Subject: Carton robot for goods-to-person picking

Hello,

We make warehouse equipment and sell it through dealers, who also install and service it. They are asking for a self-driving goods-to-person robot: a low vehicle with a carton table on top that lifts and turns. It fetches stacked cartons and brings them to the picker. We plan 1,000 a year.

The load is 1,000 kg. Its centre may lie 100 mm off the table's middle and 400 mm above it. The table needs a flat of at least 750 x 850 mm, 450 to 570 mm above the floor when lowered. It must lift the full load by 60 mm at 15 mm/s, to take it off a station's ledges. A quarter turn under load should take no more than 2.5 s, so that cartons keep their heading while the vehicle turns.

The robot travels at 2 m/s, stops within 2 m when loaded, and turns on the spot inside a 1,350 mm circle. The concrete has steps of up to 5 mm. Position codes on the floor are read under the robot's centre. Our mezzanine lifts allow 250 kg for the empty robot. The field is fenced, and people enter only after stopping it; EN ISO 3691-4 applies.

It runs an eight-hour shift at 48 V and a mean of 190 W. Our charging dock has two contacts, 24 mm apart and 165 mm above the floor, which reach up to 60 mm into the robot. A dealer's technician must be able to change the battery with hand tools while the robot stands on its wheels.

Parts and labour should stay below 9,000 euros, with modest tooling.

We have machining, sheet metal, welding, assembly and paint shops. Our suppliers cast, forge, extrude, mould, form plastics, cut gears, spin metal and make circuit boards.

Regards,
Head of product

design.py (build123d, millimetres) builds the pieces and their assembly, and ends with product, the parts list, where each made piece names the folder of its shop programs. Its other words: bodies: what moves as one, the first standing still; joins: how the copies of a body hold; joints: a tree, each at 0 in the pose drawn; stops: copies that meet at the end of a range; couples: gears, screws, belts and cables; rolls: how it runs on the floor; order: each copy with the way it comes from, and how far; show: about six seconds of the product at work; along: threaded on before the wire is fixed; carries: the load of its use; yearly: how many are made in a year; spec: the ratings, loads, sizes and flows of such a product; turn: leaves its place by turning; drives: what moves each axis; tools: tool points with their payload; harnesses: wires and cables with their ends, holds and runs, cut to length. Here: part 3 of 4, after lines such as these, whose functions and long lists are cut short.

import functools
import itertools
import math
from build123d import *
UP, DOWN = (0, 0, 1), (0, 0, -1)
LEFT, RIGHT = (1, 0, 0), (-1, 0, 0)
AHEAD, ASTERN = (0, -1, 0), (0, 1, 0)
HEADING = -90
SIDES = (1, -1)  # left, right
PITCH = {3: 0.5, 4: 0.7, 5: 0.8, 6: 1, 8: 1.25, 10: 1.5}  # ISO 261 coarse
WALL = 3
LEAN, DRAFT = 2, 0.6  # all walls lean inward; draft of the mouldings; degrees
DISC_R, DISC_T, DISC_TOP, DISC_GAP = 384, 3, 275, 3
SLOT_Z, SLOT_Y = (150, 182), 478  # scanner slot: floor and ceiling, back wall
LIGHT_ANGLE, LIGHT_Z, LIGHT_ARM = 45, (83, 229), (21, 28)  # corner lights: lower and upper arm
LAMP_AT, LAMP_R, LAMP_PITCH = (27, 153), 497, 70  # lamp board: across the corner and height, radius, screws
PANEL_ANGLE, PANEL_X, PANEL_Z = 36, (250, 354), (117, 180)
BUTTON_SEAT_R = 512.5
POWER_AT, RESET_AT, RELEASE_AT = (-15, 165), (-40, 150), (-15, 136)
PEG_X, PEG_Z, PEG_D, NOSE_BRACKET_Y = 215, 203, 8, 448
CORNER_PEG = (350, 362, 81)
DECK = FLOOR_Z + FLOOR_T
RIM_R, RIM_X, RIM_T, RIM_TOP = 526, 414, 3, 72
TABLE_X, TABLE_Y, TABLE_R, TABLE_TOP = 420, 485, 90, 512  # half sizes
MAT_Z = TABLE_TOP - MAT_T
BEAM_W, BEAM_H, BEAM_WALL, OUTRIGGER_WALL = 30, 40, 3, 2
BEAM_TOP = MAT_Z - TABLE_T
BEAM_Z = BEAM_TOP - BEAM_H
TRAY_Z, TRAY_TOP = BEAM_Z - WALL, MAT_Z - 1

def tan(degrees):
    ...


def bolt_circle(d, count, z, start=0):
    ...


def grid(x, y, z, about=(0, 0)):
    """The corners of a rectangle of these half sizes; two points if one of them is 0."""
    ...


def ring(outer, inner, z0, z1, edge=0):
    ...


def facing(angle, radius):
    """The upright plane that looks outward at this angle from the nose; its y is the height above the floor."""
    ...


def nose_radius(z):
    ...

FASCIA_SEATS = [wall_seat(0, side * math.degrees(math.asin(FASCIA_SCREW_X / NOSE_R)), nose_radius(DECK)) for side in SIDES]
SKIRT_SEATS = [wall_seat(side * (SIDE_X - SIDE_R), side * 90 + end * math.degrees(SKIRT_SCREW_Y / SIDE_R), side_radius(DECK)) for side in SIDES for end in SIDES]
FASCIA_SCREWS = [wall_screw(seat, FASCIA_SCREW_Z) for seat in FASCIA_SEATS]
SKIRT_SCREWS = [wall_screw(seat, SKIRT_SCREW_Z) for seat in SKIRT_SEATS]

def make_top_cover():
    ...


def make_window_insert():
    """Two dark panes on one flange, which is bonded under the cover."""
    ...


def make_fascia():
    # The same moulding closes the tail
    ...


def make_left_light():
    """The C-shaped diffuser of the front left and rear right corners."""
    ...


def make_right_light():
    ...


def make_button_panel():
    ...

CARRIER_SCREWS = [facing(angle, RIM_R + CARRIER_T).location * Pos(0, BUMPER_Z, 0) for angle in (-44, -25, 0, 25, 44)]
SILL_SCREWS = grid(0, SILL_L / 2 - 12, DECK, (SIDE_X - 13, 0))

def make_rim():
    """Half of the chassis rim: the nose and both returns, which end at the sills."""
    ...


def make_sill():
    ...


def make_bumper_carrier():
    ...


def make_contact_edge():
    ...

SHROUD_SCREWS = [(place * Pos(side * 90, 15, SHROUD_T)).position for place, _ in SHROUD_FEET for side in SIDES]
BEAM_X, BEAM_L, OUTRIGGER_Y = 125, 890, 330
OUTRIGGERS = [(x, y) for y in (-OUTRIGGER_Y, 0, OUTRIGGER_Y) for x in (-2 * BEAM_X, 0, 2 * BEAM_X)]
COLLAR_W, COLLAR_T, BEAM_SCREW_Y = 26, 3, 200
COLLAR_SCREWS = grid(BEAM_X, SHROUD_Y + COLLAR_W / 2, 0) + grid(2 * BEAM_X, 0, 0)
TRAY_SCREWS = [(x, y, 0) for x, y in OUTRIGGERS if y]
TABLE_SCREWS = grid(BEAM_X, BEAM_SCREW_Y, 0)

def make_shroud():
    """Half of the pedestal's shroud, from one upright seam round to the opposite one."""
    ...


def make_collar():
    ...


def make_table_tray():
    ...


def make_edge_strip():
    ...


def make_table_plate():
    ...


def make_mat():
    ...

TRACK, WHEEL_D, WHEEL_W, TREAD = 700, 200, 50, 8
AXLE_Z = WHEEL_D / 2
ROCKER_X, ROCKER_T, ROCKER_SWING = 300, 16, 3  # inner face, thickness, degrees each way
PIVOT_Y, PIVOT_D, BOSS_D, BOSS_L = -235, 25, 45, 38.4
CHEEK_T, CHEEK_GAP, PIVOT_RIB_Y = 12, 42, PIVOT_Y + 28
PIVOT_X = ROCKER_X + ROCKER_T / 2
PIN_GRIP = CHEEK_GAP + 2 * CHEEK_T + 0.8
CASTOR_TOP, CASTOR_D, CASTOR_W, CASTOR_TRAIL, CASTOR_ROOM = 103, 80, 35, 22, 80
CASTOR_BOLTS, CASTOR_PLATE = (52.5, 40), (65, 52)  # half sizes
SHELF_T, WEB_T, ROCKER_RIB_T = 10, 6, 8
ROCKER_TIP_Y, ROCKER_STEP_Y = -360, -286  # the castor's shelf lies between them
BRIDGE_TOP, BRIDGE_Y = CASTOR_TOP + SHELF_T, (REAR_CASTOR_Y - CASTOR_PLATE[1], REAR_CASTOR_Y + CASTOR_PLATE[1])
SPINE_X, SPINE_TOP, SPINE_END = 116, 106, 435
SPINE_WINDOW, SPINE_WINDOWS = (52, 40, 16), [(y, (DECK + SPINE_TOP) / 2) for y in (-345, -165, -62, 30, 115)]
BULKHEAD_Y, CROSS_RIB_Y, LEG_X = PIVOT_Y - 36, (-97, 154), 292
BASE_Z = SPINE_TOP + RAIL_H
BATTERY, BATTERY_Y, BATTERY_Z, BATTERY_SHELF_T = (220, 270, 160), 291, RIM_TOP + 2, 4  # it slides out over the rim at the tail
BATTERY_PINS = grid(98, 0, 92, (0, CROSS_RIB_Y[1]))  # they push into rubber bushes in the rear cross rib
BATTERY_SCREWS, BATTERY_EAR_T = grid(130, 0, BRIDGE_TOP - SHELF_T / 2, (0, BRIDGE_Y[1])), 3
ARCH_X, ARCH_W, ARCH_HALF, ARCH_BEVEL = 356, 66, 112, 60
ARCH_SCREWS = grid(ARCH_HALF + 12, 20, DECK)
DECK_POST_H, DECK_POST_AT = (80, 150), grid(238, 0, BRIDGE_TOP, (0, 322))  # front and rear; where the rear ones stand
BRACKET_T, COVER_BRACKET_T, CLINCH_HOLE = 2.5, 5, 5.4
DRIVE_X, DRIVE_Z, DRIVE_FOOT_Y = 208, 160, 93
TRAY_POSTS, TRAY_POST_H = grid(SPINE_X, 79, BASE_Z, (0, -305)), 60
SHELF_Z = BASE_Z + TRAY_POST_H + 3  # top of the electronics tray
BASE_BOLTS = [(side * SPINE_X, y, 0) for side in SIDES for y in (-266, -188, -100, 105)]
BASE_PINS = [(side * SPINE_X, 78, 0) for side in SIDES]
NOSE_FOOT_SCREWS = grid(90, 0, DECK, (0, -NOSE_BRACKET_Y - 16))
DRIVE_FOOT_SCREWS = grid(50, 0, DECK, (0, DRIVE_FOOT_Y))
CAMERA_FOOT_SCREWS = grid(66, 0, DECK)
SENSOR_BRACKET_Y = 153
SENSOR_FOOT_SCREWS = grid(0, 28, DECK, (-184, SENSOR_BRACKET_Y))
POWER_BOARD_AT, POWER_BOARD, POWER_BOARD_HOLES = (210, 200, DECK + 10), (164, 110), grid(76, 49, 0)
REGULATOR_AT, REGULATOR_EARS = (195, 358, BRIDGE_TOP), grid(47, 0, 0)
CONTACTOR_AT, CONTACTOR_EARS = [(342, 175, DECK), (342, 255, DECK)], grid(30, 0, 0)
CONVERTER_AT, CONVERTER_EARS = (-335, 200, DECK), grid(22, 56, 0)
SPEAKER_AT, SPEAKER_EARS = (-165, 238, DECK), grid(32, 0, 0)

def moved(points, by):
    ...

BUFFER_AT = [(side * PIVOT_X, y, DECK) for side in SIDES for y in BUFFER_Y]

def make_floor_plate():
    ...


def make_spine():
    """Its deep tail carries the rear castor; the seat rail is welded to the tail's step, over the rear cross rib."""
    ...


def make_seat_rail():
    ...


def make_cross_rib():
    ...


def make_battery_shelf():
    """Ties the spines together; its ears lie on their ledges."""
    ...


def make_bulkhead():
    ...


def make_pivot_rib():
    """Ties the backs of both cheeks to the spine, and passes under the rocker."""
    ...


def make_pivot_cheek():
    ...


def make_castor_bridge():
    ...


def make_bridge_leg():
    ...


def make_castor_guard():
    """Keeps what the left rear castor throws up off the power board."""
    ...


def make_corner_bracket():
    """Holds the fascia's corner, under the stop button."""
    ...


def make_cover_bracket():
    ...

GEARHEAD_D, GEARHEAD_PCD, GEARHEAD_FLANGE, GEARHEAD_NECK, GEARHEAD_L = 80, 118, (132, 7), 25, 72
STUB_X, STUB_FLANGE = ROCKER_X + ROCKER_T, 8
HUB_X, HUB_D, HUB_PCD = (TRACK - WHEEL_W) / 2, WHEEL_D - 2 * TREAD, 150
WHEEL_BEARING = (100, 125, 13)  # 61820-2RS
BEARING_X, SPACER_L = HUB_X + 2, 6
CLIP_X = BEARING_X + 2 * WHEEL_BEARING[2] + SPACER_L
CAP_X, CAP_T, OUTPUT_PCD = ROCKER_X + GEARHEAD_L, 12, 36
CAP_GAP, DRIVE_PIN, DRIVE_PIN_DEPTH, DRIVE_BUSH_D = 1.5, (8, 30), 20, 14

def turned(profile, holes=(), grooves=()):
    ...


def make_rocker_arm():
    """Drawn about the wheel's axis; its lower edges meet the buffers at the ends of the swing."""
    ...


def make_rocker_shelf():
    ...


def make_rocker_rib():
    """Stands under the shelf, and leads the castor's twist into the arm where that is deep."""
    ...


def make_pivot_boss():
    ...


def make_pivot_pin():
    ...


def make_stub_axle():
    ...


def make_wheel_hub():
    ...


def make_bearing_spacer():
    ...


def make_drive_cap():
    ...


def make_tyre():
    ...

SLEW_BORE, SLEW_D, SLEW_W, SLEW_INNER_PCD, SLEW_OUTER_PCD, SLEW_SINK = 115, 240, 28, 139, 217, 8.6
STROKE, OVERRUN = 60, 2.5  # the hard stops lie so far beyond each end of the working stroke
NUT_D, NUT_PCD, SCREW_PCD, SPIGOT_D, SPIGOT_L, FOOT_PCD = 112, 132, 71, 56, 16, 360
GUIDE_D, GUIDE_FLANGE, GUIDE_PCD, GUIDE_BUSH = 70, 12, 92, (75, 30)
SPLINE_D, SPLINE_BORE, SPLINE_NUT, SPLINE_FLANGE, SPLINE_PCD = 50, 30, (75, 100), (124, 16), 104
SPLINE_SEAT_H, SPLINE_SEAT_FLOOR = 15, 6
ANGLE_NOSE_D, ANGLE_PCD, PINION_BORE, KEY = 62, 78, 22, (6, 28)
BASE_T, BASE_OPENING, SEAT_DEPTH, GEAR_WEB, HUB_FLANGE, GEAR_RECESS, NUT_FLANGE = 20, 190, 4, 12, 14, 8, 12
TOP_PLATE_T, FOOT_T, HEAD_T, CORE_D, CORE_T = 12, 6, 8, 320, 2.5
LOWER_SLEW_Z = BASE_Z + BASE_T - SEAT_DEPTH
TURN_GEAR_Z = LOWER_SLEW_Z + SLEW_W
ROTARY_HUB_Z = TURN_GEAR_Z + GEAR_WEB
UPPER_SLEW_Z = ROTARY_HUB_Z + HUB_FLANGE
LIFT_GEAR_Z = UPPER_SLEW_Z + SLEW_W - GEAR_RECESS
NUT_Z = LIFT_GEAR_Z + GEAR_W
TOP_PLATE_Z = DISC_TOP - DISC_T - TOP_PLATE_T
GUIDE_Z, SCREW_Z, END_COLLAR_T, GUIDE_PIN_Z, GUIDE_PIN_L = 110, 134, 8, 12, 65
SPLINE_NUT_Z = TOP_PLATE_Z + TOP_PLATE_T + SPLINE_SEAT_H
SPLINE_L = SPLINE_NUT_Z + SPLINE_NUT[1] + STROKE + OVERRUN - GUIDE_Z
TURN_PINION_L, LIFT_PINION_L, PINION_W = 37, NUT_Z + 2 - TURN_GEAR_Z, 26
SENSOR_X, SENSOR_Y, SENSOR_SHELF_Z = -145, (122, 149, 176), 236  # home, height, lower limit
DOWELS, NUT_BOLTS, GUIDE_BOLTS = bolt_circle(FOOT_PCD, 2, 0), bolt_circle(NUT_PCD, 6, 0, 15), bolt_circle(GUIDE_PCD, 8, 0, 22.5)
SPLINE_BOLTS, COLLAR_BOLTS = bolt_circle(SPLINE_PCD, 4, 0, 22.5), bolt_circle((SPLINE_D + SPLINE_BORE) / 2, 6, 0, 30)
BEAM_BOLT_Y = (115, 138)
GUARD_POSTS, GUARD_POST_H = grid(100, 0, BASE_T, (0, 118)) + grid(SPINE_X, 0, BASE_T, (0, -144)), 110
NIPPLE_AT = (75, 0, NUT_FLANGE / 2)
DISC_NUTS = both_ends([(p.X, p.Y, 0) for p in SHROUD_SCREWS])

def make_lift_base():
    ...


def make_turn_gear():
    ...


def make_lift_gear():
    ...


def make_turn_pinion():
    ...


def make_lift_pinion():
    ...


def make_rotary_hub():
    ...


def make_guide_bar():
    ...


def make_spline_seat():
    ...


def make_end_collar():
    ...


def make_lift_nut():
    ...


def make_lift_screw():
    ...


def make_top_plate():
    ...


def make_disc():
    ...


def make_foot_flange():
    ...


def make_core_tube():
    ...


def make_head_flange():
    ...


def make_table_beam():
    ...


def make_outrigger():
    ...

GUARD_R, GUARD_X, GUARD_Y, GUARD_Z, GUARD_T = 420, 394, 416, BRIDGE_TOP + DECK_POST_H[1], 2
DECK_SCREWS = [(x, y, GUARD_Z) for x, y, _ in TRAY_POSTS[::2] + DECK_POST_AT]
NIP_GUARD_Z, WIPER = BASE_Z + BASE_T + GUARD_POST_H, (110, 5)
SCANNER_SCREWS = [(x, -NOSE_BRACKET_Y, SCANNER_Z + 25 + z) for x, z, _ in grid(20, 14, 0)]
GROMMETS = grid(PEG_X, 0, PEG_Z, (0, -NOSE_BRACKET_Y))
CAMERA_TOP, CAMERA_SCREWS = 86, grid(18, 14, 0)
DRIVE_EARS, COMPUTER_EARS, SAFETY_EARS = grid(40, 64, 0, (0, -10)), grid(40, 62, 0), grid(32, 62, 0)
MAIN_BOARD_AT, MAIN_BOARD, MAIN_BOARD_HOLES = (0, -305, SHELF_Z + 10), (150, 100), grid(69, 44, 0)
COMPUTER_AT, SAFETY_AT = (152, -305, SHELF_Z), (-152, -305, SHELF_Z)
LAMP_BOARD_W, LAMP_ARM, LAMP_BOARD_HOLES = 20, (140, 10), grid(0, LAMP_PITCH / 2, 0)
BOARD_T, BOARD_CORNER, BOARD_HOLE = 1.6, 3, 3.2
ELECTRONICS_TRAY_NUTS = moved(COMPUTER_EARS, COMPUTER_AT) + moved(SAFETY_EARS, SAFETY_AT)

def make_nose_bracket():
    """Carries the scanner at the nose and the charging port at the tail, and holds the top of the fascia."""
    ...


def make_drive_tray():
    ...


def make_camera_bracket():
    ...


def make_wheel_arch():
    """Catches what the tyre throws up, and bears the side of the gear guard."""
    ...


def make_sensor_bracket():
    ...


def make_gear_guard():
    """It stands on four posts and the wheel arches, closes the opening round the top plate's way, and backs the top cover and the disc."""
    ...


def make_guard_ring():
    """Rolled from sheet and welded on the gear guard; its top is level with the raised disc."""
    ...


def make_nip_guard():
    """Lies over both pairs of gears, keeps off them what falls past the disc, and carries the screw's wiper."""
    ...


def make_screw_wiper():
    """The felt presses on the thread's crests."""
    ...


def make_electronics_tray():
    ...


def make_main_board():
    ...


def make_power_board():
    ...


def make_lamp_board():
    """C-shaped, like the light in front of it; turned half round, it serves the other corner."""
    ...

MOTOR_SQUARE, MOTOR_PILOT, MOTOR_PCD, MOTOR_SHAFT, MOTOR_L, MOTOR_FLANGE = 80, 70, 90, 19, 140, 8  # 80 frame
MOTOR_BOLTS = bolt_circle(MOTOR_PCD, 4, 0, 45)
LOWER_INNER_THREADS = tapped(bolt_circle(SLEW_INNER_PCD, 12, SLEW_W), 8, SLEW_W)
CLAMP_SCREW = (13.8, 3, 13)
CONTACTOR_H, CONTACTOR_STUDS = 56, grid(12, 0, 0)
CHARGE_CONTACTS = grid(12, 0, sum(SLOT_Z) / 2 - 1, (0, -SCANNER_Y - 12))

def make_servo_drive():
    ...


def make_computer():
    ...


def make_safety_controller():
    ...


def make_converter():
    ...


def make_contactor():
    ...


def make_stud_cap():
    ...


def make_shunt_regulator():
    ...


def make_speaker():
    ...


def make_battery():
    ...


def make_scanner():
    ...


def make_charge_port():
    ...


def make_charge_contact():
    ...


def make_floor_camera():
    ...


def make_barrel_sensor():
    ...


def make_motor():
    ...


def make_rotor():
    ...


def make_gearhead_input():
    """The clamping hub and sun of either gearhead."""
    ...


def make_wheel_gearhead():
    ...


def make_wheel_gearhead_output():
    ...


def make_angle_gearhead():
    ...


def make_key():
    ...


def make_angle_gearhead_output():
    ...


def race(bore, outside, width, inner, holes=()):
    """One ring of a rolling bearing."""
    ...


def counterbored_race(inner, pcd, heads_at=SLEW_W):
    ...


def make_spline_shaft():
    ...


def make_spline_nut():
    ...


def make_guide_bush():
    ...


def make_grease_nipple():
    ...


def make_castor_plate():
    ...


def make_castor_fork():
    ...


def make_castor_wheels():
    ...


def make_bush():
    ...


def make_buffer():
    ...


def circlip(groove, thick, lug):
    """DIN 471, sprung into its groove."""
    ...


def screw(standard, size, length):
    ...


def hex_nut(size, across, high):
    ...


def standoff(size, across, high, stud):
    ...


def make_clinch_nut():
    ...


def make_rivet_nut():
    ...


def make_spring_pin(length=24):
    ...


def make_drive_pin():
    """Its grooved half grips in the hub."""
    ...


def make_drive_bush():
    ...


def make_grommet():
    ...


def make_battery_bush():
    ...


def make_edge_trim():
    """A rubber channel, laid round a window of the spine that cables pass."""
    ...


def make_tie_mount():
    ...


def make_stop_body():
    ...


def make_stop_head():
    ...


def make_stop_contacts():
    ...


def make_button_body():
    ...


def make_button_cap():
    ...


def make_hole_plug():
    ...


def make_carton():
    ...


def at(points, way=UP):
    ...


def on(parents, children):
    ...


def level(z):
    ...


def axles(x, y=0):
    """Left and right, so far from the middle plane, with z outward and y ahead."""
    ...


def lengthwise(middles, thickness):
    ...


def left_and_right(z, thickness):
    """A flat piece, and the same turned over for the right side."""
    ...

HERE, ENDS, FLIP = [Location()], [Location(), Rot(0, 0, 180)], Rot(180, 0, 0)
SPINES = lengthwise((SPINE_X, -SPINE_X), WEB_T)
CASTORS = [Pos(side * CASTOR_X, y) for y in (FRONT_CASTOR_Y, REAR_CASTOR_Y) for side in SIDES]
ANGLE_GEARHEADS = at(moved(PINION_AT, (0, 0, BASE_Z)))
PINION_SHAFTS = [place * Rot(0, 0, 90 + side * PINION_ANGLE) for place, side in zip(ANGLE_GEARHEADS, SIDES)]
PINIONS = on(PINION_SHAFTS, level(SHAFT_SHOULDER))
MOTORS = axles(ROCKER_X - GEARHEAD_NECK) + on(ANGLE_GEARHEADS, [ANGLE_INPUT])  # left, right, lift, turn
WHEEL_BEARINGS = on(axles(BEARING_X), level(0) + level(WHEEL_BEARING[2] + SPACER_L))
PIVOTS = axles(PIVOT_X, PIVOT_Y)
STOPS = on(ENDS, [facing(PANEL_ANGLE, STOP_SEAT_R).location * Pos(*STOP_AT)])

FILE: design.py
BUTTONS = [facing(PANEL_ANGLE, BUTTON_SEAT_R).location * Pos(*p) for p in (POWER_AT, RESET_AT, RELEASE_AT)]
LAMPS = on(ENDS, [facing(side * LIGHT_ANGLE, LAMP_R - BOARD_T).location * Location((side * LAMP_AT[0], LAMP_AT[1], 0), (0, 0, 90 - side * 90)) for side in SIDES])
DRIVES = [Pos(side * DRIVE_X, 0, DRIVE_Z) for side in SIDES]
SENSOR_TOPS = [z - OVERRUN - 1.5 for z in (TOP_PLATE_Z, TOP_PLATE_Z, DISC_TOP - DISC_T)]
CORNER_SEATS = on(ENDS, at(grid(CORNER_PEG[0], 0, DECK, (0, -CORNER_PEG[1]))))
WASHER_T, BOND_LINE = 5, 0.14
# Tie mounts: the copy they are stuck to, the place, the way the bundle runs, and the face's normal.
CORNER_TIE = facing(-34, nose_radius(LAMP_AT[1]) - WALL - 0.1)
FASCIA_TIES = {**{name: ((x, -SLOT_Y - 9, SLOT_Z[1] + WALL + 12 * tan(1)), LEFT, (0, tan(1), 1)) for name, x in (("near", 110), ("far", -110))},
               "corner": (CORNER_TIE.from_local_coords((0, LAMP_AT[1])), CORNER_TIE.x_dir, Vector(0, 0, -tan(LEAN)) - CORNER_TIE.z_dir)}
TIES = {
    "trunk start": ("Safety controller-1", (-140, -263, SHELF_Z + 28), RIGHT, UP),
    "left link": ("Electronics tray-1", (185, -223, SHELF_Z), LEFT, UP),
    "right link": ("Electronics tray-1", (-150, -223, SHELF_Z), RIGHT, UP),
    "scanner data": ("Nose bracket-1", (104, -NOSE_BRACKET_Y, 118), LEFT, AHEAD),
    "scanner safety": ("Nose bracket-1", (-104, -NOSE_BRACKET_Y, 118), LEFT, AHEAD),
    "charge": ("Nose bracket-2", (104, NOSE_BRACKET_Y, 118), LEFT, ASTERN),
    "front edge": ("Floor plate-1", (90, -492, DECK), LEFT, UP),
    "rear edge": ("Floor plate-1", (-90, 492, DECK), RIGHT, UP),
    "safety crossing": ("Electronics tray-1", (0, -223, SHELF_Z), LEFT, UP),
    "left middle": ("Drive tray-1", (271, -55, DRIVE_Z), ASTERN, UP),
    "left rear": ("Drive tray-1", (271, 50, DRIVE_Z), ASTERN, UP),
    "left bay": ("Floor plate-1", (304, 215, DECK), ASTERN, UP),
    "trunk front": ("Electronics tray-1", (-228, -228, SHELF_Z), (-1, 2, 0), UP),
    "trunk middle": ("Drive tray-2", (-271, -55, DRIVE_Z), ASTERN, UP),
    "trunk rear": ("Drive tray-2", (-271, 50, DRIVE_Z), ASTERN, UP),
    "right bay": ("Floor plate-1", (-235, 200, DECK), ASTERN, UP),
    "right tail": ("Castor bridge-2", (-190, 312, BRIDGE_TOP), ASTERN, UP),
    "rear fascia": ("Castor bridge-2", (-190, 380, BRIDGE_TOP), AHEAD, UP),
    "sensors": ("Sensor bracket-1", (-166, SENSOR_BRACKET_Y, 140), DOWN, LEFT),
    **{name: ("Nose bracket-1", (x, BRACKET_T - NOSE_BRACKET_Y, z), way, ASTERN) for name, x, z, way in (
        ("nose right", -90, PEG_Z, LEFT), ("nose middle", 10, PEG_Z, LEFT), ("front fascia", 90, PEG_Z, RIGHT), ("nose left", 104, 145, DOWN))},
    **{f"{end} {name}": (f"Fascia-{k + 1}", *(Vector(v).rotate(Axis.Z, 180 * k) for v in row)) for k, end in enumerate(("front", "rear")) for name, row in FASCIA_TIES.items()},
    "right safety": ("Servo drive-2", (-176, -55, DRIVE_Z + 42), ASTERN, UP),
    "crossing left": ("Floor plate-1", (45, 112, DECK), RIGHT, UP),
    "crossing right": ("Floor plate-1", (-45, 112, DECK), RIGHT, UP),
    "lift power": ("Electronics tray-1", (168, -228, SHELF_Z - 3), (1, 2, 0), DOWN),
    "lift encoder": ("Electronics tray-1", (215, -255, SHELF_Z - 3), (1, 2, 0), DOWN),
    "turn power": ("Electronics tray-1", (-168, -228, SHELF_Z - 3), (-1, 2, 0), DOWN),
    "turn encoder": ("Electronics tray-1", (-215, -255, SHELF_Z - 3), (-1, 2, 0), DOWN),
    "camera tie": ("Spine-1", (SPINE_X + WEB_T / 2, -124, 91), AHEAD, LEFT)}
PLACES = {
    "Floor plate": HERE, "Rim": ENDS, "Sill": ENDS, "Spine": SPINES, "Seat rail": [Pos(side * SPINE_X, 0, SPINE_TOP) for side in SIDES],
    "Cross rib": [Plane.XZ.offset(-y).location for y in CROSS_RIB_Y], "Battery shelf": level(BATTERY_Z - BATTERY_SHELF_T),
    "Bulkhead": on([Plane.XZ.offset(-BULKHEAD_Y).location], left_and_right(0, WEB_T)),
    "Pivot cheek": lengthwise([side * (PIVOT_X - k * (CHEEK_GAP + CHEEK_T) / 2) for side in SIDES for k in SIDES], CHEEK_T),
    "Pivot rib": on([Plane.XZ.offset(-PIVOT_RIB_Y - WEB_T).location], left_and_right(0, WEB_T)),
    "Bridge leg": lengthwise([side * (LEG_X + WEB_T / 2) for side in SIDES], WEB_T), "Castor guard": HERE, "Wheel arch": on(ENDS, [Location((ARCH_X, 0, 0), (0, 0, 90))]),
    "Castor bridge": left_and_right(CASTOR_TOP, SHELF_T), "Cover bracket": on(ENDS, FASCIA_SEATS) + SKIRT_SEATS, "Corner bracket": CORNER_SEATS,
    "Rocker arm": on(lengthwise((PIVOT_X, -PIVOT_X), ROCKER_T), [Pos(0, AXLE_Z)]), "Rocker shelf": left_and_right(CASTOR_TOP, SHELF_T),
    "Rocker rib": on([Plane.XZ.offset(4 - ROCKER_STEP_Y).location], left_and_right(0, ROCKER_RIB_T)),
    "Pivot boss": on(PIVOTS, level(-BOSS_L / 2)), "Pivot bush": on(PIVOTS, on(HERE + [FLIP], level(BOSS_L / 2))), "Pivot pin": PIVOTS,
    "Pin circlip": on(PIVOTS, on(HERE + [FLIP], level(PIN_GRIP / 2 + 0.05))), "Buffer": at(BUFFER_AT),
    "Castor plate": CASTORS, "Castor fork": CASTORS, "Castor wheels": on(CASTORS, at([(0, CASTOR_TRAIL, CASTOR_D / 2)], LEFT)),
    "Servo motor": MOTORS, "Servo rotor": MOTORS, "Wheel gearhead": axles(ROCKER_X), "Wheel gearhead input": MOTORS[:2], "Wheel gearhead output": axles(ROCKER_X),
    "Stub axle": axles(STUB_X), "Wheel bearing inner": WHEEL_BEARINGS, "Wheel bearing outer": WHEEL_BEARINGS, "Bearing spacer": axles(BEARING_X + WHEEL_BEARING[2]),
    "Axle circlip": axles(CLIP_X + 0.03), "Wheel hub": axles(HUB_X), "Tyre": axles(HUB_X), "Drive cap": axles(CAP_X),
    "Drive pin": on(axles(HUB_X), at(bolt_circle(HUB_PCD, 6, WHEEL_W - DRIVE_PIN_DEPTH))), "Drive bush": on(axles(CAP_X), at(bolt_circle(HUB_PCD, 6, 0))),
    "Lift base": level(BASE_Z), "Base pin": at(moved(BASE_PINS, (0, 0, SPINE_TOP))), "Angle gearhead": ANGLE_GEARHEADS, "Angle gearhead input": MOTORS[2:], "Angle gearhead output": PINION_SHAFTS, "Pinion key": PINION_SHAFTS,
    "Lift pinion": PINIONS[:1], "Turn pinion": PINIONS[1:], "Pinion washer": [p * Pos(0, 0, z) for p, z in zip(PINIONS, (LIFT_PINION_L, TURN_PINION_L))],
    "Turn bearing outer": level(LOWER_SLEW_Z), "Turn bearing inner": level(LOWER_SLEW_Z), "Turn gear": level(TURN_GEAR_Z), "Rotary hub": level(ROTARY_HUB_Z),
    "Lift bearing inner": level(UPPER_SLEW_Z), "Lift bearing outer": level(UPPER_SLEW_Z), "Lift gear": level(LIFT_GEAR_Z), "Lift nut": level(NUT_Z),
    "Grease nipple": on(level(NUT_Z), at([NIPPLE_AT], LEFT)), "Lift screw": level(SCREW_Z), "Guide bush": level(SCREW_Z), "Guide bar": level(GUIDE_Z),
    "Spline shaft": level(GUIDE_Z), "Guide pin": at([(0, -GUIDE_PIN_L / 2, GUIDE_Z + GUIDE_PIN_Z)], ASTERN), "End collar": level(GUIDE_Z + SPLINE_L),
    "Spline seat": level(TOP_PLATE_Z + TOP_PLATE_T), "Spline nut": level(SPLINE_NUT_Z),
    "Guard post": at(moved(GUARD_POSTS, (0, 0, BASE_Z))), "Nip guard": level(NIP_GUARD_Z), "Screw wiper": level(NIP_GUARD_Z - WIPER[1]),
    "Front deck post": at([(x, y, SHELF_Z) for x, y, _ in TRAY_POSTS[::2]]), "Rear deck post": at(DECK_POST_AT),
    "Top plate": level(TOP_PLATE_Z), "Spring pin": at(moved(DOWELS, (0, 0, TOP_PLATE_Z + 1))), "Disc": level(DISC_TOP - DISC_T),
    "Foot flange": level(DISC_TOP), "Core tube": level(DISC_TOP + FOOT_T), "Head flange": level(BEAM_Z - HEAD_T), "Shroud": on(level(DISC_TOP), ENDS), "Collar": level(TRAY_Z - COLLAR_T),
    "Table beam": at(grid(BEAM_X, 0, BEAM_Z)), "Outrigger": [Location((x, y, BEAM_Z), (0, 0, 90)) for x, y in OUTRIGGERS], "Table tray": HERE,
    "Table plate": level(BEAM_TOP), "Mat": level(MAT_Z), "Edge strip": on(ENDS, [Location((0, -TABLE_Y - BOND_LINE, TRAY_TOP), (93, 0, 0))]),
    "Top cover": HERE, "Window insert": HERE, "Gear guard": HERE, "Guard ring": level(GUARD_Z + GUARD_T), "Fascia": ENDS, "Button panel": ENDS, "Left light": ENDS, "Right light": ENDS, "Lamp board": LAMPS,
    "Bumper carrier": ENDS, "Contact edge": ENDS, "Nose bracket": ENDS, "Scanner": HERE, "Charge port": ENDS[1:],
    "Charge contact": on(ENDS[1:], at(CHARGE_CONTACTS)),
    "Stop body": STOPS, "Stop head": STOPS, "Stop nut": on(STOPS, level(-WALL - 6)), "Stop contacts": on(STOPS, [Rot(0, 0, 90)]),
    "Power button": BUTTONS[:1], "Power cap": BUTTONS[:1], "Service button": BUTTONS[1:], "Service cap": BUTTONS[1:], "Button nut": on(BUTTONS, level(-WALL - 3)), "Hole plug": on(ENDS[1:], BUTTONS),
    "Camera bracket": HERE, "Floor camera": level(CAMERA_TOP), "Sensor bracket": HERE,
    "Proximity switch": [Pos(SENSOR_X, y, z) for y, z in zip(SENSOR_Y[::2], SENSOR_TOPS[::2])], "Height sensor": [Pos(SENSOR_X, SENSOR_Y[1], SENSOR_TOPS[1])],
    "Sensor nut": [Pos(SENSOR_X, y, SENSOR_SHELF_Z + z) for z in (0, -BRACKET_T - 4) for y in SENSOR_Y],
    "Battery": [Pos(0, BATTERY_Y, BATTERY_Z)], "Power board": at([POWER_BOARD_AT]), "Contactor": at(CONTACTOR_AT), "Converter": at([CONVERTER_AT]), "Speaker": at([SPEAKER_AT]),
    "Stud cap": on(at(CONTACTOR_AT), at(moved(CONTACTOR_STUDS, (0, 0, CONTACTOR_H + 3)))), "Shunt regulator": at([REGULATOR_AT]),
    "Drive tray": on(DRIVES, level(-DRIVE_Z)), "Servo drive": DRIVES, "Tray post": at(TRAY_POSTS), "Electronics tray": HERE,
    "Main board": at([MAIN_BOARD_AT]), "Computer": at([COMPUTER_AT]), "Safety controller": at([SAFETY_AT]),
    "Board post": on(at(moved(POWER_BOARD_HOLES, POWER_BOARD_AT) + moved(MAIN_BOARD_HOLES, MAIN_BOARD_AT)), level(-10)),
    "Clinch nut": at(moved(DISC_NUTS, (0, 0, DISC_TOP - DISC_T)), DOWN) + on(DRIVES, at(moved(DRIVE_EARS, (0, 0, -BRACKET_T)), DOWN)) + at(moved(ELECTRONICS_TRAY_NUTS, (0, 0, -3)), DOWN),
    "Rivet nut": at(moved(TABLE_SCREWS, (0, 0, BEAM_TOP))) + at(moved(COLLAR_SCREWS + TRAY_SCREWS, (0, 0, BEAM_Z)), DOWN),
    "Grommet": on(ENDS, at(GROMMETS, AHEAD)) + on(CORNER_SEATS, at([(0, 0, CORNER_PEG[2] - DECK)], AHEAD)), "Edge trim": [SPINES[k] * Pos(*SPINE_WINDOWS[n]) for k, n in ((0, 2), (0, 4), (1, 4))],

    "Battery bush": at(BATTERY_PINS, ASTERN), "Tie mount": [Plane(p, x_dir=along, z_dir=normal).location for _, p, along, normal in TIES.values()],
    "Carton": [Pos(-20, 60, TABLE_TOP)]}
# Screws are class 8.8 or better; they get medium threadlocker, or a nylon patch where they touch plastics.
CAP, BUTTON, SUNK = "ISO4762", "ISO7380", "ISO10642"
SCREWS = {
    "Castor screw": (CAP, 8, 16, on(CASTORS, at(grid(*CASTOR_BOLTS, CASTOR_TOP - 6), DOWN))),
    "Motor screw": (CAP, 6, 20, on(MOTORS, at(moved(MOTOR_BOLTS, (0, 0, -MOTOR_FLANGE)), DOWN))),
    "Clamp screw": (CAP, 4, 10, on(MOTORS, at([CLAMP_SCREW], ASTERN))),
    "Axle screw": (CAP, 6, 30, on(axles(ROCKER_X), at(bolt_circle(GEARHEAD_PCD, 8, -GEARHEAD_FLANGE[1], 22.5), DOWN))),
    "Output screw": (CAP, 6, 20, on(axles(CAP_X), at(bolt_circle(OUTPUT_PCD, 6, CAP_T)))),
    "Gearhead screw": (CAP, 6, 30, on(ANGLE_GEARHEADS, at(bolt_circle(ANGLE_PCD, 4, BASE_T)))),
    "Base screw": (CAP, 10, 30, at(moved(BASE_BOLTS, (0, 0, BASE_Z + BASE_T)))),
    "Bearing screw": (CAP, 8, 35, at(bolt_circle(SLEW_OUTER_PCD, 12, TURN_GEAR_Z - SLEW_SINK))),
    "Hub screw": (CAP, 8, 60, at(bolt_circle(SLEW_INNER_PCD, 12, UPPER_SLEW_Z + SLEW_W - SLEW_SINK))),
    "Gear screw": (CAP, 8, 30, at(bolt_circle(SLEW_OUTER_PCD, 12, UPPER_SLEW_Z + SLEW_SINK), DOWN)),
    "Nut screw": (BUTTON, 8, 20, at(moved(NUT_BOLTS, (0, 0, NUT_Z + NUT_FLANGE)))),
    "Guide screw": (CAP, 8, 25, at(moved(GUIDE_BOLTS, (0, 0, GUIDE_Z - GUIDE_FLANGE)), DOWN)),
    "Spline screw": (CAP, 10, 30, at(moved(SPLINE_BOLTS, (0, 0, SPLINE_NUT_Z + SPLINE_FLANGE[1])))),
    "Collar screw": (SUNK, 5, 20, at(moved(COLLAR_BOLTS, (0, 0, GUIDE_Z + SPLINE_L + END_COLLAR_T)))),
    "Lift pinion screw": (CAP, 8, 55, on(PINIONS[:1], level(LIFT_PINION_L + WASHER_T))),
    "Turn pinion screw": (CAP, 8, 20, on(PINIONS[1:], level(TURN_PINION_L + WASHER_T))),
    "Guard screw": (BUTTON, 6, 12, on(PLACES["Guard post"], level(GUARD_POST_H + GUARD_T)) + at(moved(DECK_SCREWS, (0, 0, GUARD_T)))),
    "Top plate screw": (CAP, 8, 30, on(PLACES["Spline seat"], at(bolt_circle(SCREW_PCD, 8, SPLINE_SEAT_FLOOR)))),
    "Pedestal screw": (CAP, 10, 20, at(bolt_circle(FOOT_PCD, 8, DISC_TOP + FOOT_T, 22.5))),
    "Shroud screw": (CAP, 4, 8, on(PLACES["Shroud"], at(SHROUD_SCREWS))),
    "Beam screw": (CAP, 8, 12, at([p for y in BEAM_BOLT_Y for p in grid(BEAM_X, y, BEAM_Z + BEAM_WALL)])),
    "Underside screw": (BUTTON, 4, 16, at(moved(COLLAR_SCREWS, (0, 0, TRAY_Z - COLLAR_T)) + moved(TRAY_SCREWS, (0, 0, TRAY_Z)), DOWN)),
    "Table screw": (SUNK, 4, 16, at(moved(TABLE_SCREWS, (0, 0, MAT_Z - 0.02)))),
    "Cover screw": (BUTTON, 5, 8, on(ENDS, FASCIA_SCREWS) + SKIRT_SCREWS),
    "Lamp screw": ("TAPPING", 2.9, 9.5, on(LAMPS, at(LAMP_BOARD_HOLES, DOWN))),
    "Bumper screw": (SUNK, 3, 8, on(on(ENDS, CARRIER_SCREWS), level(-0.09))),
    "Bracket screw": (CAP, 5, 8, on(on(ENDS, at(NOSE_FOOT_SCREWS)) + on(PLACES["Drive tray"], at(DRIVE_FOOT_SCREWS)) + on(PLACES["Wheel arch"], at(ARCH_SCREWS)), level(BRACKET_T))),
    "Sill screw": (CAP, 5, 8, on(ENDS, at(moved(SILL_SCREWS, (0, 0, RIM_T))))),
    "Tray screw": (CAP, 6, 12, at([(x, y, SHELF_Z) for x, y, _ in TRAY_POSTS[1::2]])),
    "Battery screw": (CAP, 5, 12, at(moved(BATTERY_SCREWS, (0, BATTERY_EAR_T, 0)), ASTERN)),
    "Sensor screw": (CAP, 4, 8, on(on(ENDS, at(SCANNER_SCREWS, ASTERN)) + on(level(CAMERA_TOP), at(CAMERA_SCREWS)) + at(CAMERA_FOOT_SCREWS + SENSOR_FOOT_SCREWS), level(BRACKET_T))),
    "Unit screw": (CAP, 4, 8, [place for unit, ears in (("Contactor", CONTACTOR_EARS), ("Converter", CONVERTER_EARS), ("Speaker", SPEAKER_EARS), ("Servo drive", DRIVE_EARS), ("Computer", COMPUTER_EARS),
                                                       ("Safety controller", SAFETY_EARS), ("Shunt regulator", REGULATOR_EARS)) for place in on(PLACES[unit], at(moved(ears, (0, 0, 3))))]),
    "Board screw": (CAP, 3, 6, on(PLACES["Board post"], level(10 + BOARD_T)))}
PLACES.update({name: row[3] for name, row in SCREWS.items()})

if __name__ == "__main__":
    floor_plate = make_floor_plate()
    rim = make_rim()
    sill = make_sill()
    spine = make_spine()
    seat_rail = make_seat_rail()
    cross_rib = make_cross_rib()
    battery_shelf = make_battery_shelf()
    bulkhead = make_bulkhead()
    pivot_cheek = make_pivot_cheek()
    pivot_rib = make_pivot_rib()
    bridge_leg = make_bridge_leg()
    castor_bridge = make_castor_bridge()
    castor_guard = make_castor_guard()
    wheel_arch = make_wheel_arch()
    cover_bracket = make_cover_bracket()
    corner_bracket = make_corner_bracket()
    rocker_arm = make_rocker_arm()
    rocker_shelf = make_rocker_shelf()
    rocker_rib = make_rocker_rib()
    pivot_boss = make_pivot_boss()
    pivot_pin = make_pivot_pin()
    pivot_bush = make_bush()
    pin_circlip = circlip(23.9, 1.2, 4.4)
    buffer = make_buffer()
    castor_plate = make_castor_plate()
    castor_fork = make_castor_fork()
    castor_wheels = make_castor_wheels()
    servo_motor = make_motor()
    servo_rotor = make_rotor()
    wheel_gearhead = make_wheel_gearhead()
    wheel_gearhead_input = make_gearhead_input()
    wheel_gearhead_output = make_wheel_gearhead_output()
    stub_axle = make_stub_axle()
    wheel_bearing_inner = race(*WHEEL_BEARING, True)
    wheel_bearing_outer = race(*WHEEL_BEARING, False)
    bearing_spacer = make_bearing_spacer()
    axle_circlip = circlip(96.5, 3, 7.2)
    wheel_hub = make_wheel_hub()
    tyre = make_tyre()
    drive_cap = make_drive_cap()
    drive_pin = make_drive_pin()
    drive_bush = make_drive_bush()
    lift_base = make_lift_base()
    base_pin = make_spring_pin()
    angle_gearhead = make_angle_gearhead()
    angle_gearhead_input = make_gearhead_input()
    angle_gearhead_output = make_angle_gearhead_output()
    pinion_key = make_key()
    lift_pinion = make_lift_pinion()
    turn_pinion = make_turn_pinion()
    pinion_washer = turned(ring(30, 8.4, 0, WASHER_T))
    turn_bearing_outer = counterbored_race(False, SLEW_OUTER_PCD)
    turn_bearing_inner = race(SLEW_BORE, SLEW_D, SLEW_W, True, LOWER_INNER_THREADS)
    turn_gear = make_turn_gear()
    rotary_hub = make_rotary_hub()
    lift_bearing_inner = counterbored_race(True, SLEW_INNER_PCD)
    lift_bearing_outer = counterbored_race(False, SLEW_OUTER_PCD, heads_at=0)
    lift_gear = make_lift_gear()
    lift_nut = make_lift_nut()
    grease_nipple = make_grease_nipple()
    guide_bar = make_guide_bar()
    guide_bush = make_guide_bush()
    guide_pin = make_spring_pin(GUIDE_PIN_L)
    spline_shaft = make_spline_shaft()
    spline_nut = make_spline_nut()
    spline_seat = make_spline_seat()
    end_collar = make_end_collar()
    lift_screw = make_lift_screw()
    guard_post = standoff(6, 10, GUARD_POST_H, 10)
    nip_guard = make_nip_guard()
    screw_wiper = make_screw_wiper()
    top_plate = make_top_plate()
    spring_pin = make_spring_pin()
    disc = make_disc()
    foot_flange = make_foot_flange()
    core_tube = make_core_tube()
    head_flange = make_head_flange()
    shroud = make_shroud()
    collar = make_collar()
    table_beam = make_table_beam()
    outrigger = make_outrigger()
    table_tray = make_table_tray()
    table_plate = make_table_plate()
    mat = make_mat()
    edge_strip = make_edge_strip()
    top_cover = make_top_cover()
    window_insert = make_window_insert()
    gear_guard = make_gear_guard()
    guard_ring = make_guard_ring()
    front_deck_post = standoff(6, 10, DECK_POST_H[0], 10)
    rear_deck_post = standoff(6, 10, DECK_POST_H[1], 8)
    fascia = make_fascia()
    button_panel = make_button_panel()
    left_light = make_left_light()
    right_light = make_right_light()
    lamp_board = make_lamp_board()
    bumper_carrier = make_bumper_carrier()
    contact_edge = make_contact_edge()
    nose_bracket = make_nose_bracket()
    scanner = make_scanner()
    charge_port = make_charge_port()
    charge_contact = make_charge_contact()
    stop_body = make_stop_body()
    stop_head = make_stop_head()
    stop_nut = hex_nut(22, 26, 6)
    stop_contacts = make_stop_contacts()
    power_button = make_button_body()
    power_cap = make_button_cap()
    service_button = make_button_body()
    service_cap = make_button_cap()
    button_nut = hex_nut(19, 22, 3)
    hole_plug = make_hole_plug()
    camera_bracket = make_camera_bracket()
    floor_camera = make_floor_camera()
    sensor_bracket = make_sensor_bracket()
    proximity_switch = make_barrel_sensor()
    height_sensor = make_barrel_sensor()
    sensor_nut = hex_nut(12, 17, 4)
    battery = make_battery()
    power_board = make_power_board()
    contactor = make_contactor()
    stud_cap = make_stud_cap()
    shunt_regulator = make_shunt_regulator()
    converter = make_converter()
    speaker = make_speaker()
    drive_tray = make_drive_tray()
    servo_drive = make_servo_drive()
    tray_post = standoff(6, 10, TRAY_POST_H, 10)
    electronics_tray = make_electronics_tray()
    main_board = make_main_board()
    computer = make_computer()
    safety_controller = make_safety_controller()
    board_post = standoff(3, 5.5, 10, 5)
    clinch_nut = make_clinch_nut()
    rivet_nut = make_rivet_nut()
    grommet = make_grommet()
    battery_bush = make_battery_bush()
    edge_trim = make_edge_trim()
    tie_mount = make_tie_mount()
    carton = make_carton()
    heading = Rot(0, 0, HEADING)
    assembly = Compound(children=[
        *[heading * place * floor_plate for place in PLACES["Floor plate"]],  # Floor plate
        *[heading * place * rim for place in PLACES["Rim"]],  # Rim
        *[heading * place * sill for place in PLACES["Sill"]],  # Sill
        *[heading * place * spine for place in PLACES["Spine"]],  # Spine
        *[heading * place * seat_rail for place in PLACES["Seat rail"]],  # Seat rail
        *[heading * place * cross_rib for place in PLACES["Cross rib"]],  # Cross rib
        *[heading * place * battery_shelf for place in PLACES["Battery shelf"]],  # Battery shelf
        *[heading * place * bulkhead for place in PLACES["Bulkhead"]],  # Bulkhead
        *[heading * place * pivot_cheek for place in PLACES["Pivot cheek"]],  # Pivot cheek
        *[heading * place * pivot_rib for place in PLACES["Pivot rib"]],  # Pivot rib
        *[heading * place * bridge_leg for place in PLACES["Bridge leg"]],  # Bridge leg
        *[heading * place * castor_bridge for place in PLACES["Castor bridge"]],  # Castor bridge
        *[heading * place * castor_guard for place in PLACES["Castor guard"]],  # Castor guard
        *[heading * place * wheel_arch for place in PLACES["Wheel arch"]],  # Wheel arch
        *[heading * place * cover_bracket for place in PLACES["Cover bracket"]],  # Cover bracket
        *[heading * place * corner_bracket for place in PLACES["Corner bracket"]],  # Corner bracket
        *[heading * place * rocker_arm for place in PLACES["Rocker arm"]],  # Rocker arm
        *[heading * place * rocker_shelf for place in PLACES["Rocker shelf"]],  # Rocker shelf
        *[heading * place * rocker_rib for place in PLACES["Rocker rib"]],  # Rocker rib
        *[heading * place * pivot_boss for place in PLACES["Pivot boss"]],  # Pivot boss
        *[heading * place * pivot_pin for place in PLACES["Pivot pin"]],  # Pivot pin
        *[heading * place * pivot_bush for place in PLACES["Pivot bush"]],  # Pivot bush
        *[heading * place * pin_circlip for place in PLACES["Pin circlip"]],  # Pin circlip
        *[heading * place * buffer for place in PLACES["Buffer"]],  # Buffer
        *[heading * place * castor_plate for place in PLACES["Castor plate"]],  # Castor plate
        *[heading * place * castor_fork for place in PLACES["Castor fork"]],  # Castor fork
        *[heading * place * castor_wheels for place in PLACES["Castor wheels"]],  # Castor wheels
        *[heading * place * servo_motor for place in PLACES["Servo motor"]],  # Servo motor
        *[heading * place * servo_rotor for place in PLACES["Servo rotor"]],  # Servo rotor
        *[heading * place * wheel_gearhead for place in PLACES["Wheel gearhead"]],  # Wheel gearhead
        *[heading * place * wheel_gearhead_input for place in PLACES["Wheel gearhead input"]],  # Wheel gearhead input
        *[heading * place * wheel_gearhead_output for place in PLACES["Wheel gearhead output"]],  # Wheel gearhead output
        *[heading * place * stub_axle for place in PLACES["Stub axle"]],  # Stub axle
        *[heading * place * wheel_bearing_inner for place in PLACES["Wheel bearing inner"]],  # Wheel bearing inner
        *[heading * place * wheel_bearing_outer for place in PLACES["Wheel bearing outer"]],  # Wheel bearing outer
        *[heading * place * bearing_spacer for place in PLACES["Bearing spacer"]],  # Bearing spacer
        *[heading * place * axle_circlip for place in PLACES["Axle circlip"]],  # Axle circlip
        *[heading * place * wheel_hub for place in PLACES["Wheel hub"]],  # Wheel hub
        *[heading * place * tyre for place in PLACES["Tyre"]],  # Tyre
        *[heading * place * drive_cap for place in PLACES["Drive cap"]],  # Drive cap
        *[heading * place * drive_pin for place in PLACES["Drive pin"]],  # Drive pin
        *[heading * place * drive_bush for place in PLACES["Drive bush"]],  # Drive bush
        *[heading * place * lift_base for place in PLACES["Lift base"]],  # Lift base
        *[heading * place * base_pin for place in PLACES["Base pin"]],  # Base pin
        *[heading * place * angle_gearhead for place in PLACES["Angle gearhead"]],  # Angle gearhead
        *[heading * place * angle_gearhead_input for place in PLACES["Angle gearhead input"]],  # Angle gearhead input
        *[heading * place * angle_gearhead_output for place in PLACES["Angle gearhead output"]],  # Angle gearhead output
        *[heading * place * pinion_key for place in PLACES["Pinion key"]],  # Pinion key
        *[heading * place * lift_pinion for place in PLACES["Lift pinion"]],  # Lift pinion
        *[heading * place * turn_pinion for place in PLACES["Turn pinion"]],  # Turn pinion
        *[heading * place * pinion_washer for place in PLACES["Pinion washer"]],  # Pinion washer
        *[heading * place * turn_bearing_outer for place in PLACES["Turn bearing outer"]],  # Turn bearing outer
        *[heading * place * turn_bearing_inner for place in PLACES["Turn bearing inner"]],  # Turn bearing inner
        *[heading * place * turn_gear for place in PLACES["Turn gear"]],  # Turn gear
        *[heading * place * rotary_hub for place in PLACES["Rotary hub"]],  # Rotary hub
        *[heading * place * lift_bearing_inner for place in PLACES["Lift bearing inner"]],  # Lift bearing inner
        *[heading * place * lift_bearing_outer for place in PLACES["Lift bearing outer"]],  # Lift bearing outer
        *[heading * place * lift_gear for place in PLACES["Lift gear"]],  # Lift gear
        *[heading * place * lift_nut for place in PLACES["Lift nut"]],  # Lift nut
        *[heading * place * grease_nipple for place in PLACES["Grease nipple"]],  # Grease nipple
        *[heading * place * guide_bar for place in PLACES["Guide bar"]],  # Guide bar
        *[heading * place * guide_bush for place in PLACES["Guide bush"]],  # Guide bush
        *[heading * place * guide_pin for place in PLACES["Guide pin"]],  # Guide pin
        *[heading * place * spline_shaft for place in PLACES["Spline shaft"]],  # Spline shaft
        *[heading * place * spline_nut for place in PLACES["Spline nut"]],  # Spline nut
        *[heading * place * spline_seat for place in PLACES["Spline seat"]],  # Spline seat
        *[heading * place * end_collar for place in PLACES["End collar"]],  # End collar
        *[heading * place * lift_screw for place in PLACES["Lift screw"]],  # Lift screw
        *[heading * place * guard_post for place in PLACES["Guard post"]],  # Guard post
        *[heading * place * nip_guard for place in PLACES["Nip guard"]],  # Nip guard
        *[heading * place * screw_wiper for place in PLACES["Screw wiper"]],  # Screw wiper
        *[heading * place * top_plate for place in PLACES["Top plate"]],  # Top plate
        *[heading * place * spring_pin for place in PLACES["Spring pin"]],  # Spring pin
        *[heading * place * disc for place in PLACES["Disc"]],  # Disc
        *[heading * place * foot_flange for place in PLACES["Foot flange"]],  # Foot flange
        *[heading * place * core_tube for place in PLACES["Core tube"]],  # Core tube
        *[heading * place * head_flange for place in PLACES["Head flange"]],  # Head flange
        *[heading * place * shroud for place in PLACES["Shroud"]],  # Shroud
        *[heading * place * collar for place in PLACES["Collar"]],  # Collar
        *[heading * place * table_beam for place in PLACES["Table beam"]],  # Table beam
        *[heading * place * outrigger for place in PLACES["Outrigger"]],  # Outrigger
        *[heading * place * table_tray for place in PLACES["Table tray"]],  # Table tray
        *[heading * place * table_plate for place in PLACES["Table plate"]],  # Table plate
        *[heading * place * mat for place in PLACES["Mat"]],  # Mat
        *[heading * place * edge_strip for place in PLACES["Edge strip"]],  # Edge strip
        *[heading * place * top_cover for place in PLACES["Top cover"]],  # Top cover
        *[heading * place * window_insert for place in PLACES["Window insert"]],  # Window insert
        *[heading * place * gear_guard for place in PLACES["Gear guard"]],  # Gear guard
        *[heading * place * guard_ring for place in PLACES["Guard ring"]],  # Guard ring
        *[heading * place * front_deck_post for place in PLACES["Front deck post"]],  # Front deck post
        *[heading * place * rear_deck_post for place in PLACES["Rear deck post"]],  # Rear deck post
        *[heading * place * fascia for place in PLACES["Fascia"]],  # Fascia
        *[heading * place * button_panel for place in PLACES["Button panel"]],  # Button panel
        *[heading * place * left_light for place in PLACES["Left light"]],  # Left light
        *[heading * place * right_light for place in PLACES["Right light"]],  # Right light
        *[heading * place * lamp_board for place in PLACES["Lamp board"]],  # Lamp board
        *[heading * place * bumper_carrier for place in PLACES["Bumper carrier"]],  # Bumper carrier
        *[heading * place * contact_edge for place in PLACES["Contact edge"]],  # Contact edge
        *[heading * place * nose_bracket for place in PLACES["Nose bracket"]],  # Nose bracket
        *[heading * place * scanner for place in PLACES["Scanner"]],  # Scanner
        *[heading * place * charge_port for place in PLACES["Charge port"]],  # Charge port
        *[heading * place * charge_contact for place in PLACES["Charge contact"]],  # Charge contact
        *[heading * place * stop_body for place in PLACES["Stop body"]],  # Stop body
        *[heading * place * stop_head for place in PLACES["Stop head"]],  # Stop head
        *[heading * place * stop_nut for place in PLACES["Stop nut"]],  # Stop nut
        *[heading * place * stop_contacts for place in PLACES["Stop contacts"]],  # Stop contacts
        *[heading * place * power_button for place in PLACES["Power button"]],  # Power button
        *[heading * place * power_cap for place in PLACES["Power cap"]],  # Power cap
        *[heading * place * service_button for place in PLACES["Service button"]],  # Service button
        *[heading * place * service_cap for place in PLACES["Service cap"]],  # Service cap
        *[heading * place * button_nut for place in PLACES["Button nut"]],  # Button nut
        *[heading * place * hole_plug for place in PLACES["Hole plug"]],  # Hole plug
        *[heading * place * camera_bracket for place in PLACES["Camera bracket"]],  # Camera bracket
        *[heading * place * floor_camera for place in PLACES["Floor camera"]],  # Floor camera
        *[heading * place * sensor_bracket for place in PLACES["Sensor bracket"]],  # Sensor bracket
        *[heading * place * proximity_switch for place in PLACES["Proximity switch"]],  # Proximity switch
        *[heading * place * height_sensor for place in PLACES["Height sensor"]],  # Height sensor
        *[heading * place * sensor_nut for place in PLACES["Sensor nut"]],  # Sensor nut
        *[heading * place * battery for place in PLACES["Battery"]],  # Battery
        *[heading * place * power_board for place in PLACES["Power board"]],  # Power board
        *[heading * place * contactor for place in PLACES["Contactor"]],  # Contactor
        *[heading * place * stud_cap for place in PLACES["Stud cap"]],  # Stud cap
        *[heading * place * shunt_regulator for place in PLACES["Shunt regulator"]],  # Shunt regulator
        *[heading * place * converter for place in PLACES["Converter"]],  # Converter
        *[heading * place * speaker for place in PLACES["Speaker"]],  # Speaker
        *[heading * place * drive_tray for place in PLACES["Drive tray"]],  # Drive tray
        *[heading * place * servo_drive for place in PLACES["Servo drive"]],  # Servo drive
        *[heading * place * tray_post for place in PLACES["Tray post"]],  # Tray post
        *[heading * place * electronics_tray for place in PLACES["Electronics tray"]],  # Electronics tray
        *[heading * place * main_board for place in PLACES["Main board"]],  # Main board
        *[heading * place * computer for place in PLACES["Computer"]],  # Computer
        *[heading * place * safety_controller for place in PLACES["Safety controller"]],  # Safety controller
        *[heading * place * board_post for place in PLACES["Board post"]],  # Board post
        *[heading * place * clinch_nut for place in PLACES["Clinch nut"]],  # Clinch nut
        *[heading * place * rivet_nut for place in PLACES["Rivet nut"]],  # Rivet nut
        *[heading * place * grommet for place in PLACES["Grommet"]],  # Grommet
        *[heading * place * battery_bush for place in PLACES["Battery bush"]],  # Battery bush
        *[heading * place * edge_trim for place in PLACES["Edge trim"]],  # Edge trim
        *[heading * place * tie_mount for place in PLACES["Tie mount"]],  # Tie mount
        *[heading * place * carton for place in PLACES["Carton"]],  # Carton
        *[heading * place * screw(*SCREWS["Castor screw"][:3]) for place in PLACES["Castor screw"]],  # Castor screw
        *[heading * place * screw(*SCREWS["Motor screw"][:3]) for place in PLACES["Motor screw"]],  # Motor screw
        *[heading * place * screw(*SCREWS["Clamp screw"][:3]) for place in PLACES["Clamp screw"]],  # Clamp screw
        *[heading * place * screw(*SCREWS["Axle screw"][:3]) for place in PLACES["Axle screw"]],  # Axle screw
        *[heading * place * screw(*SCREWS["Output screw"][:3]) for place in PLACES["Output screw"]],  # Output screw
        *[heading * place * screw(*SCREWS["Gearhead screw"][:3]) for place in PLACES["Gearhead screw"]],  # Gearhead screw
        *[heading * place * screw(*SCREWS["Base screw"][:3]) for place in PLACES["Base screw"]],  # Base screw
        *[heading * place * screw(*SCREWS["Bearing screw"][:3]) for place in PLACES["Bearing screw"]],  # Bearing screw
        *[heading * place * screw(*SCREWS["Hub screw"][:3]) for place in PLACES["Hub screw"]],  # Hub screw
        *[heading * place * screw(*SCREWS["Gear screw"][:3]) for place in PLACES["Gear screw"]],  # Gear screw
        *[heading * place * screw(*SCREWS["Nut screw"][:3]) for place in PLACES["Nut screw"]],  # Nut screw
        *[heading * place * screw(*SCREWS["Guide screw"][:3]) for place in PLACES["Guide screw"]],  # Guide screw
        *[heading * place * screw(*SCREWS["Spline screw"][:3]) for place in PLACES["Spline screw"]],  # Spline screw
        *[heading * place * screw(*SCREWS["Collar screw"][:3]) for place in PLACES["Collar screw"]],  # Collar screw
        *[heading * place * screw(*SCREWS["Lift pinion screw"][:3]) for place in PLACES["Lift pinion screw"]],  # Lift pinion screw
        *[heading * place * screw(*SCREWS["Turn pinion screw"][:3]) for place in PLACES["Turn pinion screw"]],  # Turn pinion screw
        *[heading * place * screw(*SCREWS["Guard screw"][:3]) for place in PLACES["Guard screw"]],  # Guard screw
        *[heading * place * screw(*SCREWS["Top plate screw"][:3]) for place in PLACES["Top plate screw"]],  # Top plate screw
        *[heading * place * screw(*SCREWS["Pedestal screw"][:3]) for place in PLACES["Pedestal screw"]],  # Pedestal screw
        *[heading * place * screw(*SCREWS["Shroud screw"][:3]) for place in PLACES["Shroud screw"]],  # Shroud screw
        *[heading * place * screw(*SCREWS["Beam screw"][:3]) for place in PLACES["Beam screw"]],  # Beam screw
        *[heading * place * screw(*SCREWS["Underside screw"][:3]) for place in PLACES["Underside screw"]],  # Underside screw
        *[heading * place * screw(*SCREWS["Table screw"][:3]) for place in PLACES["Table screw"]],  # Table screw
        *[heading * place * screw(*SCREWS["Cover screw"][:3]) for place in PLACES["Cover screw"]],  # Cover screw
        *[heading * place * screw(*SCREWS["Lamp screw"][:3]) for place in PLACES["Lamp screw"]],  # Lamp screw
        *[heading * place * screw(*SCREWS["Bumper screw"][:3]) for place in PLACES["Bumper screw"]],  # Bumper screw
        *[heading * place * screw(*SCREWS["Bracket screw"][:3]) for place in PLACES["Bracket screw"]],  # Bracket screw
        *[heading * place * screw(*SCREWS["Sill screw"][:3]) for place in PLACES["Sill screw"]],  # Sill screw
        *[heading * place * screw(*SCREWS["Tray screw"][:3]) for place in PLACES["Tray screw"]],  # Tray screw
        *[heading * place * screw(*SCREWS["Battery screw"][:3]) for place in PLACES["Battery screw"]],  # Battery screw
        *[heading * place * screw(*SCREWS["Sensor screw"][:3]) for place in PLACES["Sensor screw"]],  # Sensor screw
        *[heading * place * screw(*SCREWS["Unit screw"][:3]) for place in PLACES["Unit screw"]],  # Unit screw
        *[heading * place * screw(*SCREWS["Board screw"][:3]) for place in PLACES["Board screw"]],  # Board screw
    ])

# ---------------------------------------------------------------- product
STEEL, GEAR_STEEL, ALLOY, SHEET_ALLOY = "mild steel S235", "alloy steel 42CrMo4", "aluminium 6061-T6", "aluminium 5052-H32"
STRONG_STEEL = "structural steel S355"
SILVER, FRAME, BLACK, DARK, OPAL, ZINC, BLACKENED = "#a3abb3 paint", "#c3c7cc paint", "black paint", "#23262e plastic", "#e6e8fa plastic", "zinc steel", "blackened steel"


def made(name, material, finish):
    return {name: dict(folder=name.lower().replace(" ", "_"), material=material, finish=finish)}


def bought(what, material, finish, grams, threads=(), **more):
    return dict(bought=what, material=material, finish=finish, grams=grams, **({"threads": list(threads)} if threads else {}), **more)


def thread(male, d, pitch, z0, z1):
    return [{"male": male, "d": d, "pitch": pitch, "from": [0, 0, z0], "to": [0, 0, z1]}]


def threads_of(holes):
    return [{"male": False, "d": h["tap"], "pitch": PITCH[h["tap"]], "from": list(h["at"]), "to": list(Vector(h["at"]) + Vector(h["along"]) * h["tap_depth"])} for h in holes]


def share(k, parts, *names):
    """The k-th of so many equal shares of these pieces' copies, counted from 0."""
    return [f"{name}-{n + 1}" for name in names for n in range(len(PLACES[name])) if n * parts // len(PLACES[name]) == k]


def every(*names):
    return share(0, 1, *names)


def some(name, first, last):
    return [f"{name}-{n}" for n in range(first, last + 1)]


def place_of(copy):
    name, _, number = copy.rpartition("-")
    return PLACES[name][int(number) - 1]


def axis_of(copy, sign=1):
    return list(place_of(copy).z_axis.direction * sign)


def put(copies, way=UP, travel=300):
    return [{"put": [copies] if isinstance(copies, str) else copies, "from": list(way), "travel": travel}]


def one_by_one(copies, way=UP, travel=300):
    return [step for copy in copies for step in put(copy, way, travel)]


def drive_in(copies, sign=1):
    """Each along its own axis; those with one axis in one step."""
    ways = {}
    for copy in copies:
        ways.setdefault(tuple(round(v, 5) + 0 for v in axis_of(copy, sign)), []).append(copy)
    return [step for way, alike in ways.items() for step in put(alike, way, 80)]


def group(name, steps, way=UP, travel=350):
    return [{"group": name, "steps": steps}, *put(f"@{name}", way, travel)]


def pairs(firsts, seconds, how):
    """Joins each of firsts to its own of seconds, which may be fewer."""
    return [[copy, seconds[k * len(seconds) // len(firsts)], how] for k, copy in enumerate(firsts)]


def hinge(name, on_body, at_point, axis, **more):
    return {"name": name, "type": "hinge", "on": on_body, "moves": name, "at": list(at_point), "axis": list(axis), **more}


def hinge_of(name, on_body, copy):
    return hinge(name, on_body, place_of(copy).position, axis_of(copy))


SERVO = "brushless servo motor 80 frame, 48 V 750 W, 2.39 N m, 3000 rpm (3600 at most), with 24 V spring brake of 3.2 N m and absolute multi-turn encoder with sine and cosine tracks"
PLANETARY = "two-stage planetary gearbox 15:1, size 80, flange output with lip seal, 110 N m"
RIGHT_ANGLE = "right-angle planetary gearbox 20:1, size 90, 120 N m"
CASTOR = "twin-wheel swivel castor for driven vehicles 80 x 35, polyurethane, top plate 130 x 104, 600 kg"
BALL_BEARING = "sealed ball bearing 61820-2RS, 100 x 125 x 13, 18.3 kN"
TURN_BEARING = "bolted crossed roller bearing 115 x 240 x 28, static 135 kN"
LIFT_BEARING = "bolted crossed roller bearing 115 x 240 x 28, rings counterbored from opposite sides, static 135 kN"
STOP = "emergency stop switch for a 22 mm hole, flat mushroom of 40 mm, twist release, 2 NC, 3 A"
POWER_BUTTON, SERVICE_BUTTON = "vandal-proof push switch M19, latching, 1 NO, 5 A", "vandal-proof push switch M19, momentary, 1 NO, 5 A, black"
CHARGE_PORT = "two-pole charging contact block 60 V 30 A"
PIECES = {
    **made("Floor plate", STEEL, FRAME),
    **made("Rim", STEEL, FRAME),
    **made("Sill", ALLOY, FRAME),
    **made("Spine", STEEL, FRAME),
    **made("Seat rail", STEEL, FRAME),
    **made("Cross rib", STEEL, FRAME),
    **made("Battery shelf", STEEL, FRAME),
    **made("Bulkhead", STEEL, FRAME),
    **made("Pivot cheek", STEEL, FRAME),
    **made("Pivot rib", STEEL, FRAME),
    **made("Bridge leg", STEEL, FRAME),
    **made("Castor bridge", STEEL, FRAME),
    **made("Cover bracket", STEEL, FRAME),
    **made("Corner bracket", "steel DC01", FRAME),
    **made("Castor guard", "steel DC01", FRAME),
    **made("Wheel arch", SHEET_ALLOY, "aluminium"),
    **made("Rocker arm", STRONG_STEEL, BLACK),
    **made("Rocker shelf", STRONG_STEEL, BLACK),
    **made("Rocker rib", STRONG_STEEL, BLACK),
    **made("Pivot boss", STEEL, BLACK),
    **made("Pivot pin", "steel C45", "nickel"),
    **made("Stub axle", "steel C45", BLACKENED),
    **made("Bearing spacer", STEEL, BLACKENED),
    **made("Wheel hub", "cast iron", "phosphated steel"),
    **made("Tyre", "TPU", "#3a3c40 rubber"),
    **made("Drive cap", ALLOY, "aluminium"),
    **made("Lift base", ALLOY, "aluminium"),
    **made("Lift pinion", GEAR_STEEL, BLACKENED),
    **made("Turn pinion", GEAR_STEEL, BLACKENED),
    **made("Turn gear", GEAR_STEEL, BLACKENED),
    **made("Rotary hub", "steel C45", BLACKENED),
    **made("Lift gear", GEAR_STEEL, BLACKENED),
    **made("Lift nut", "phosphor bronze", "bronze"),
    **made("Guide bar", "steel C45", "ground steel"),
    **made("Spline seat", "aluminium 7075-T6", "aluminium"),
    **made("End collar", "steel C45", BLACKENED),
    **made("Lift screw", "steel C45", "steel"),
    **made("Nip guard", SHEET_ALLOY, "aluminium"),
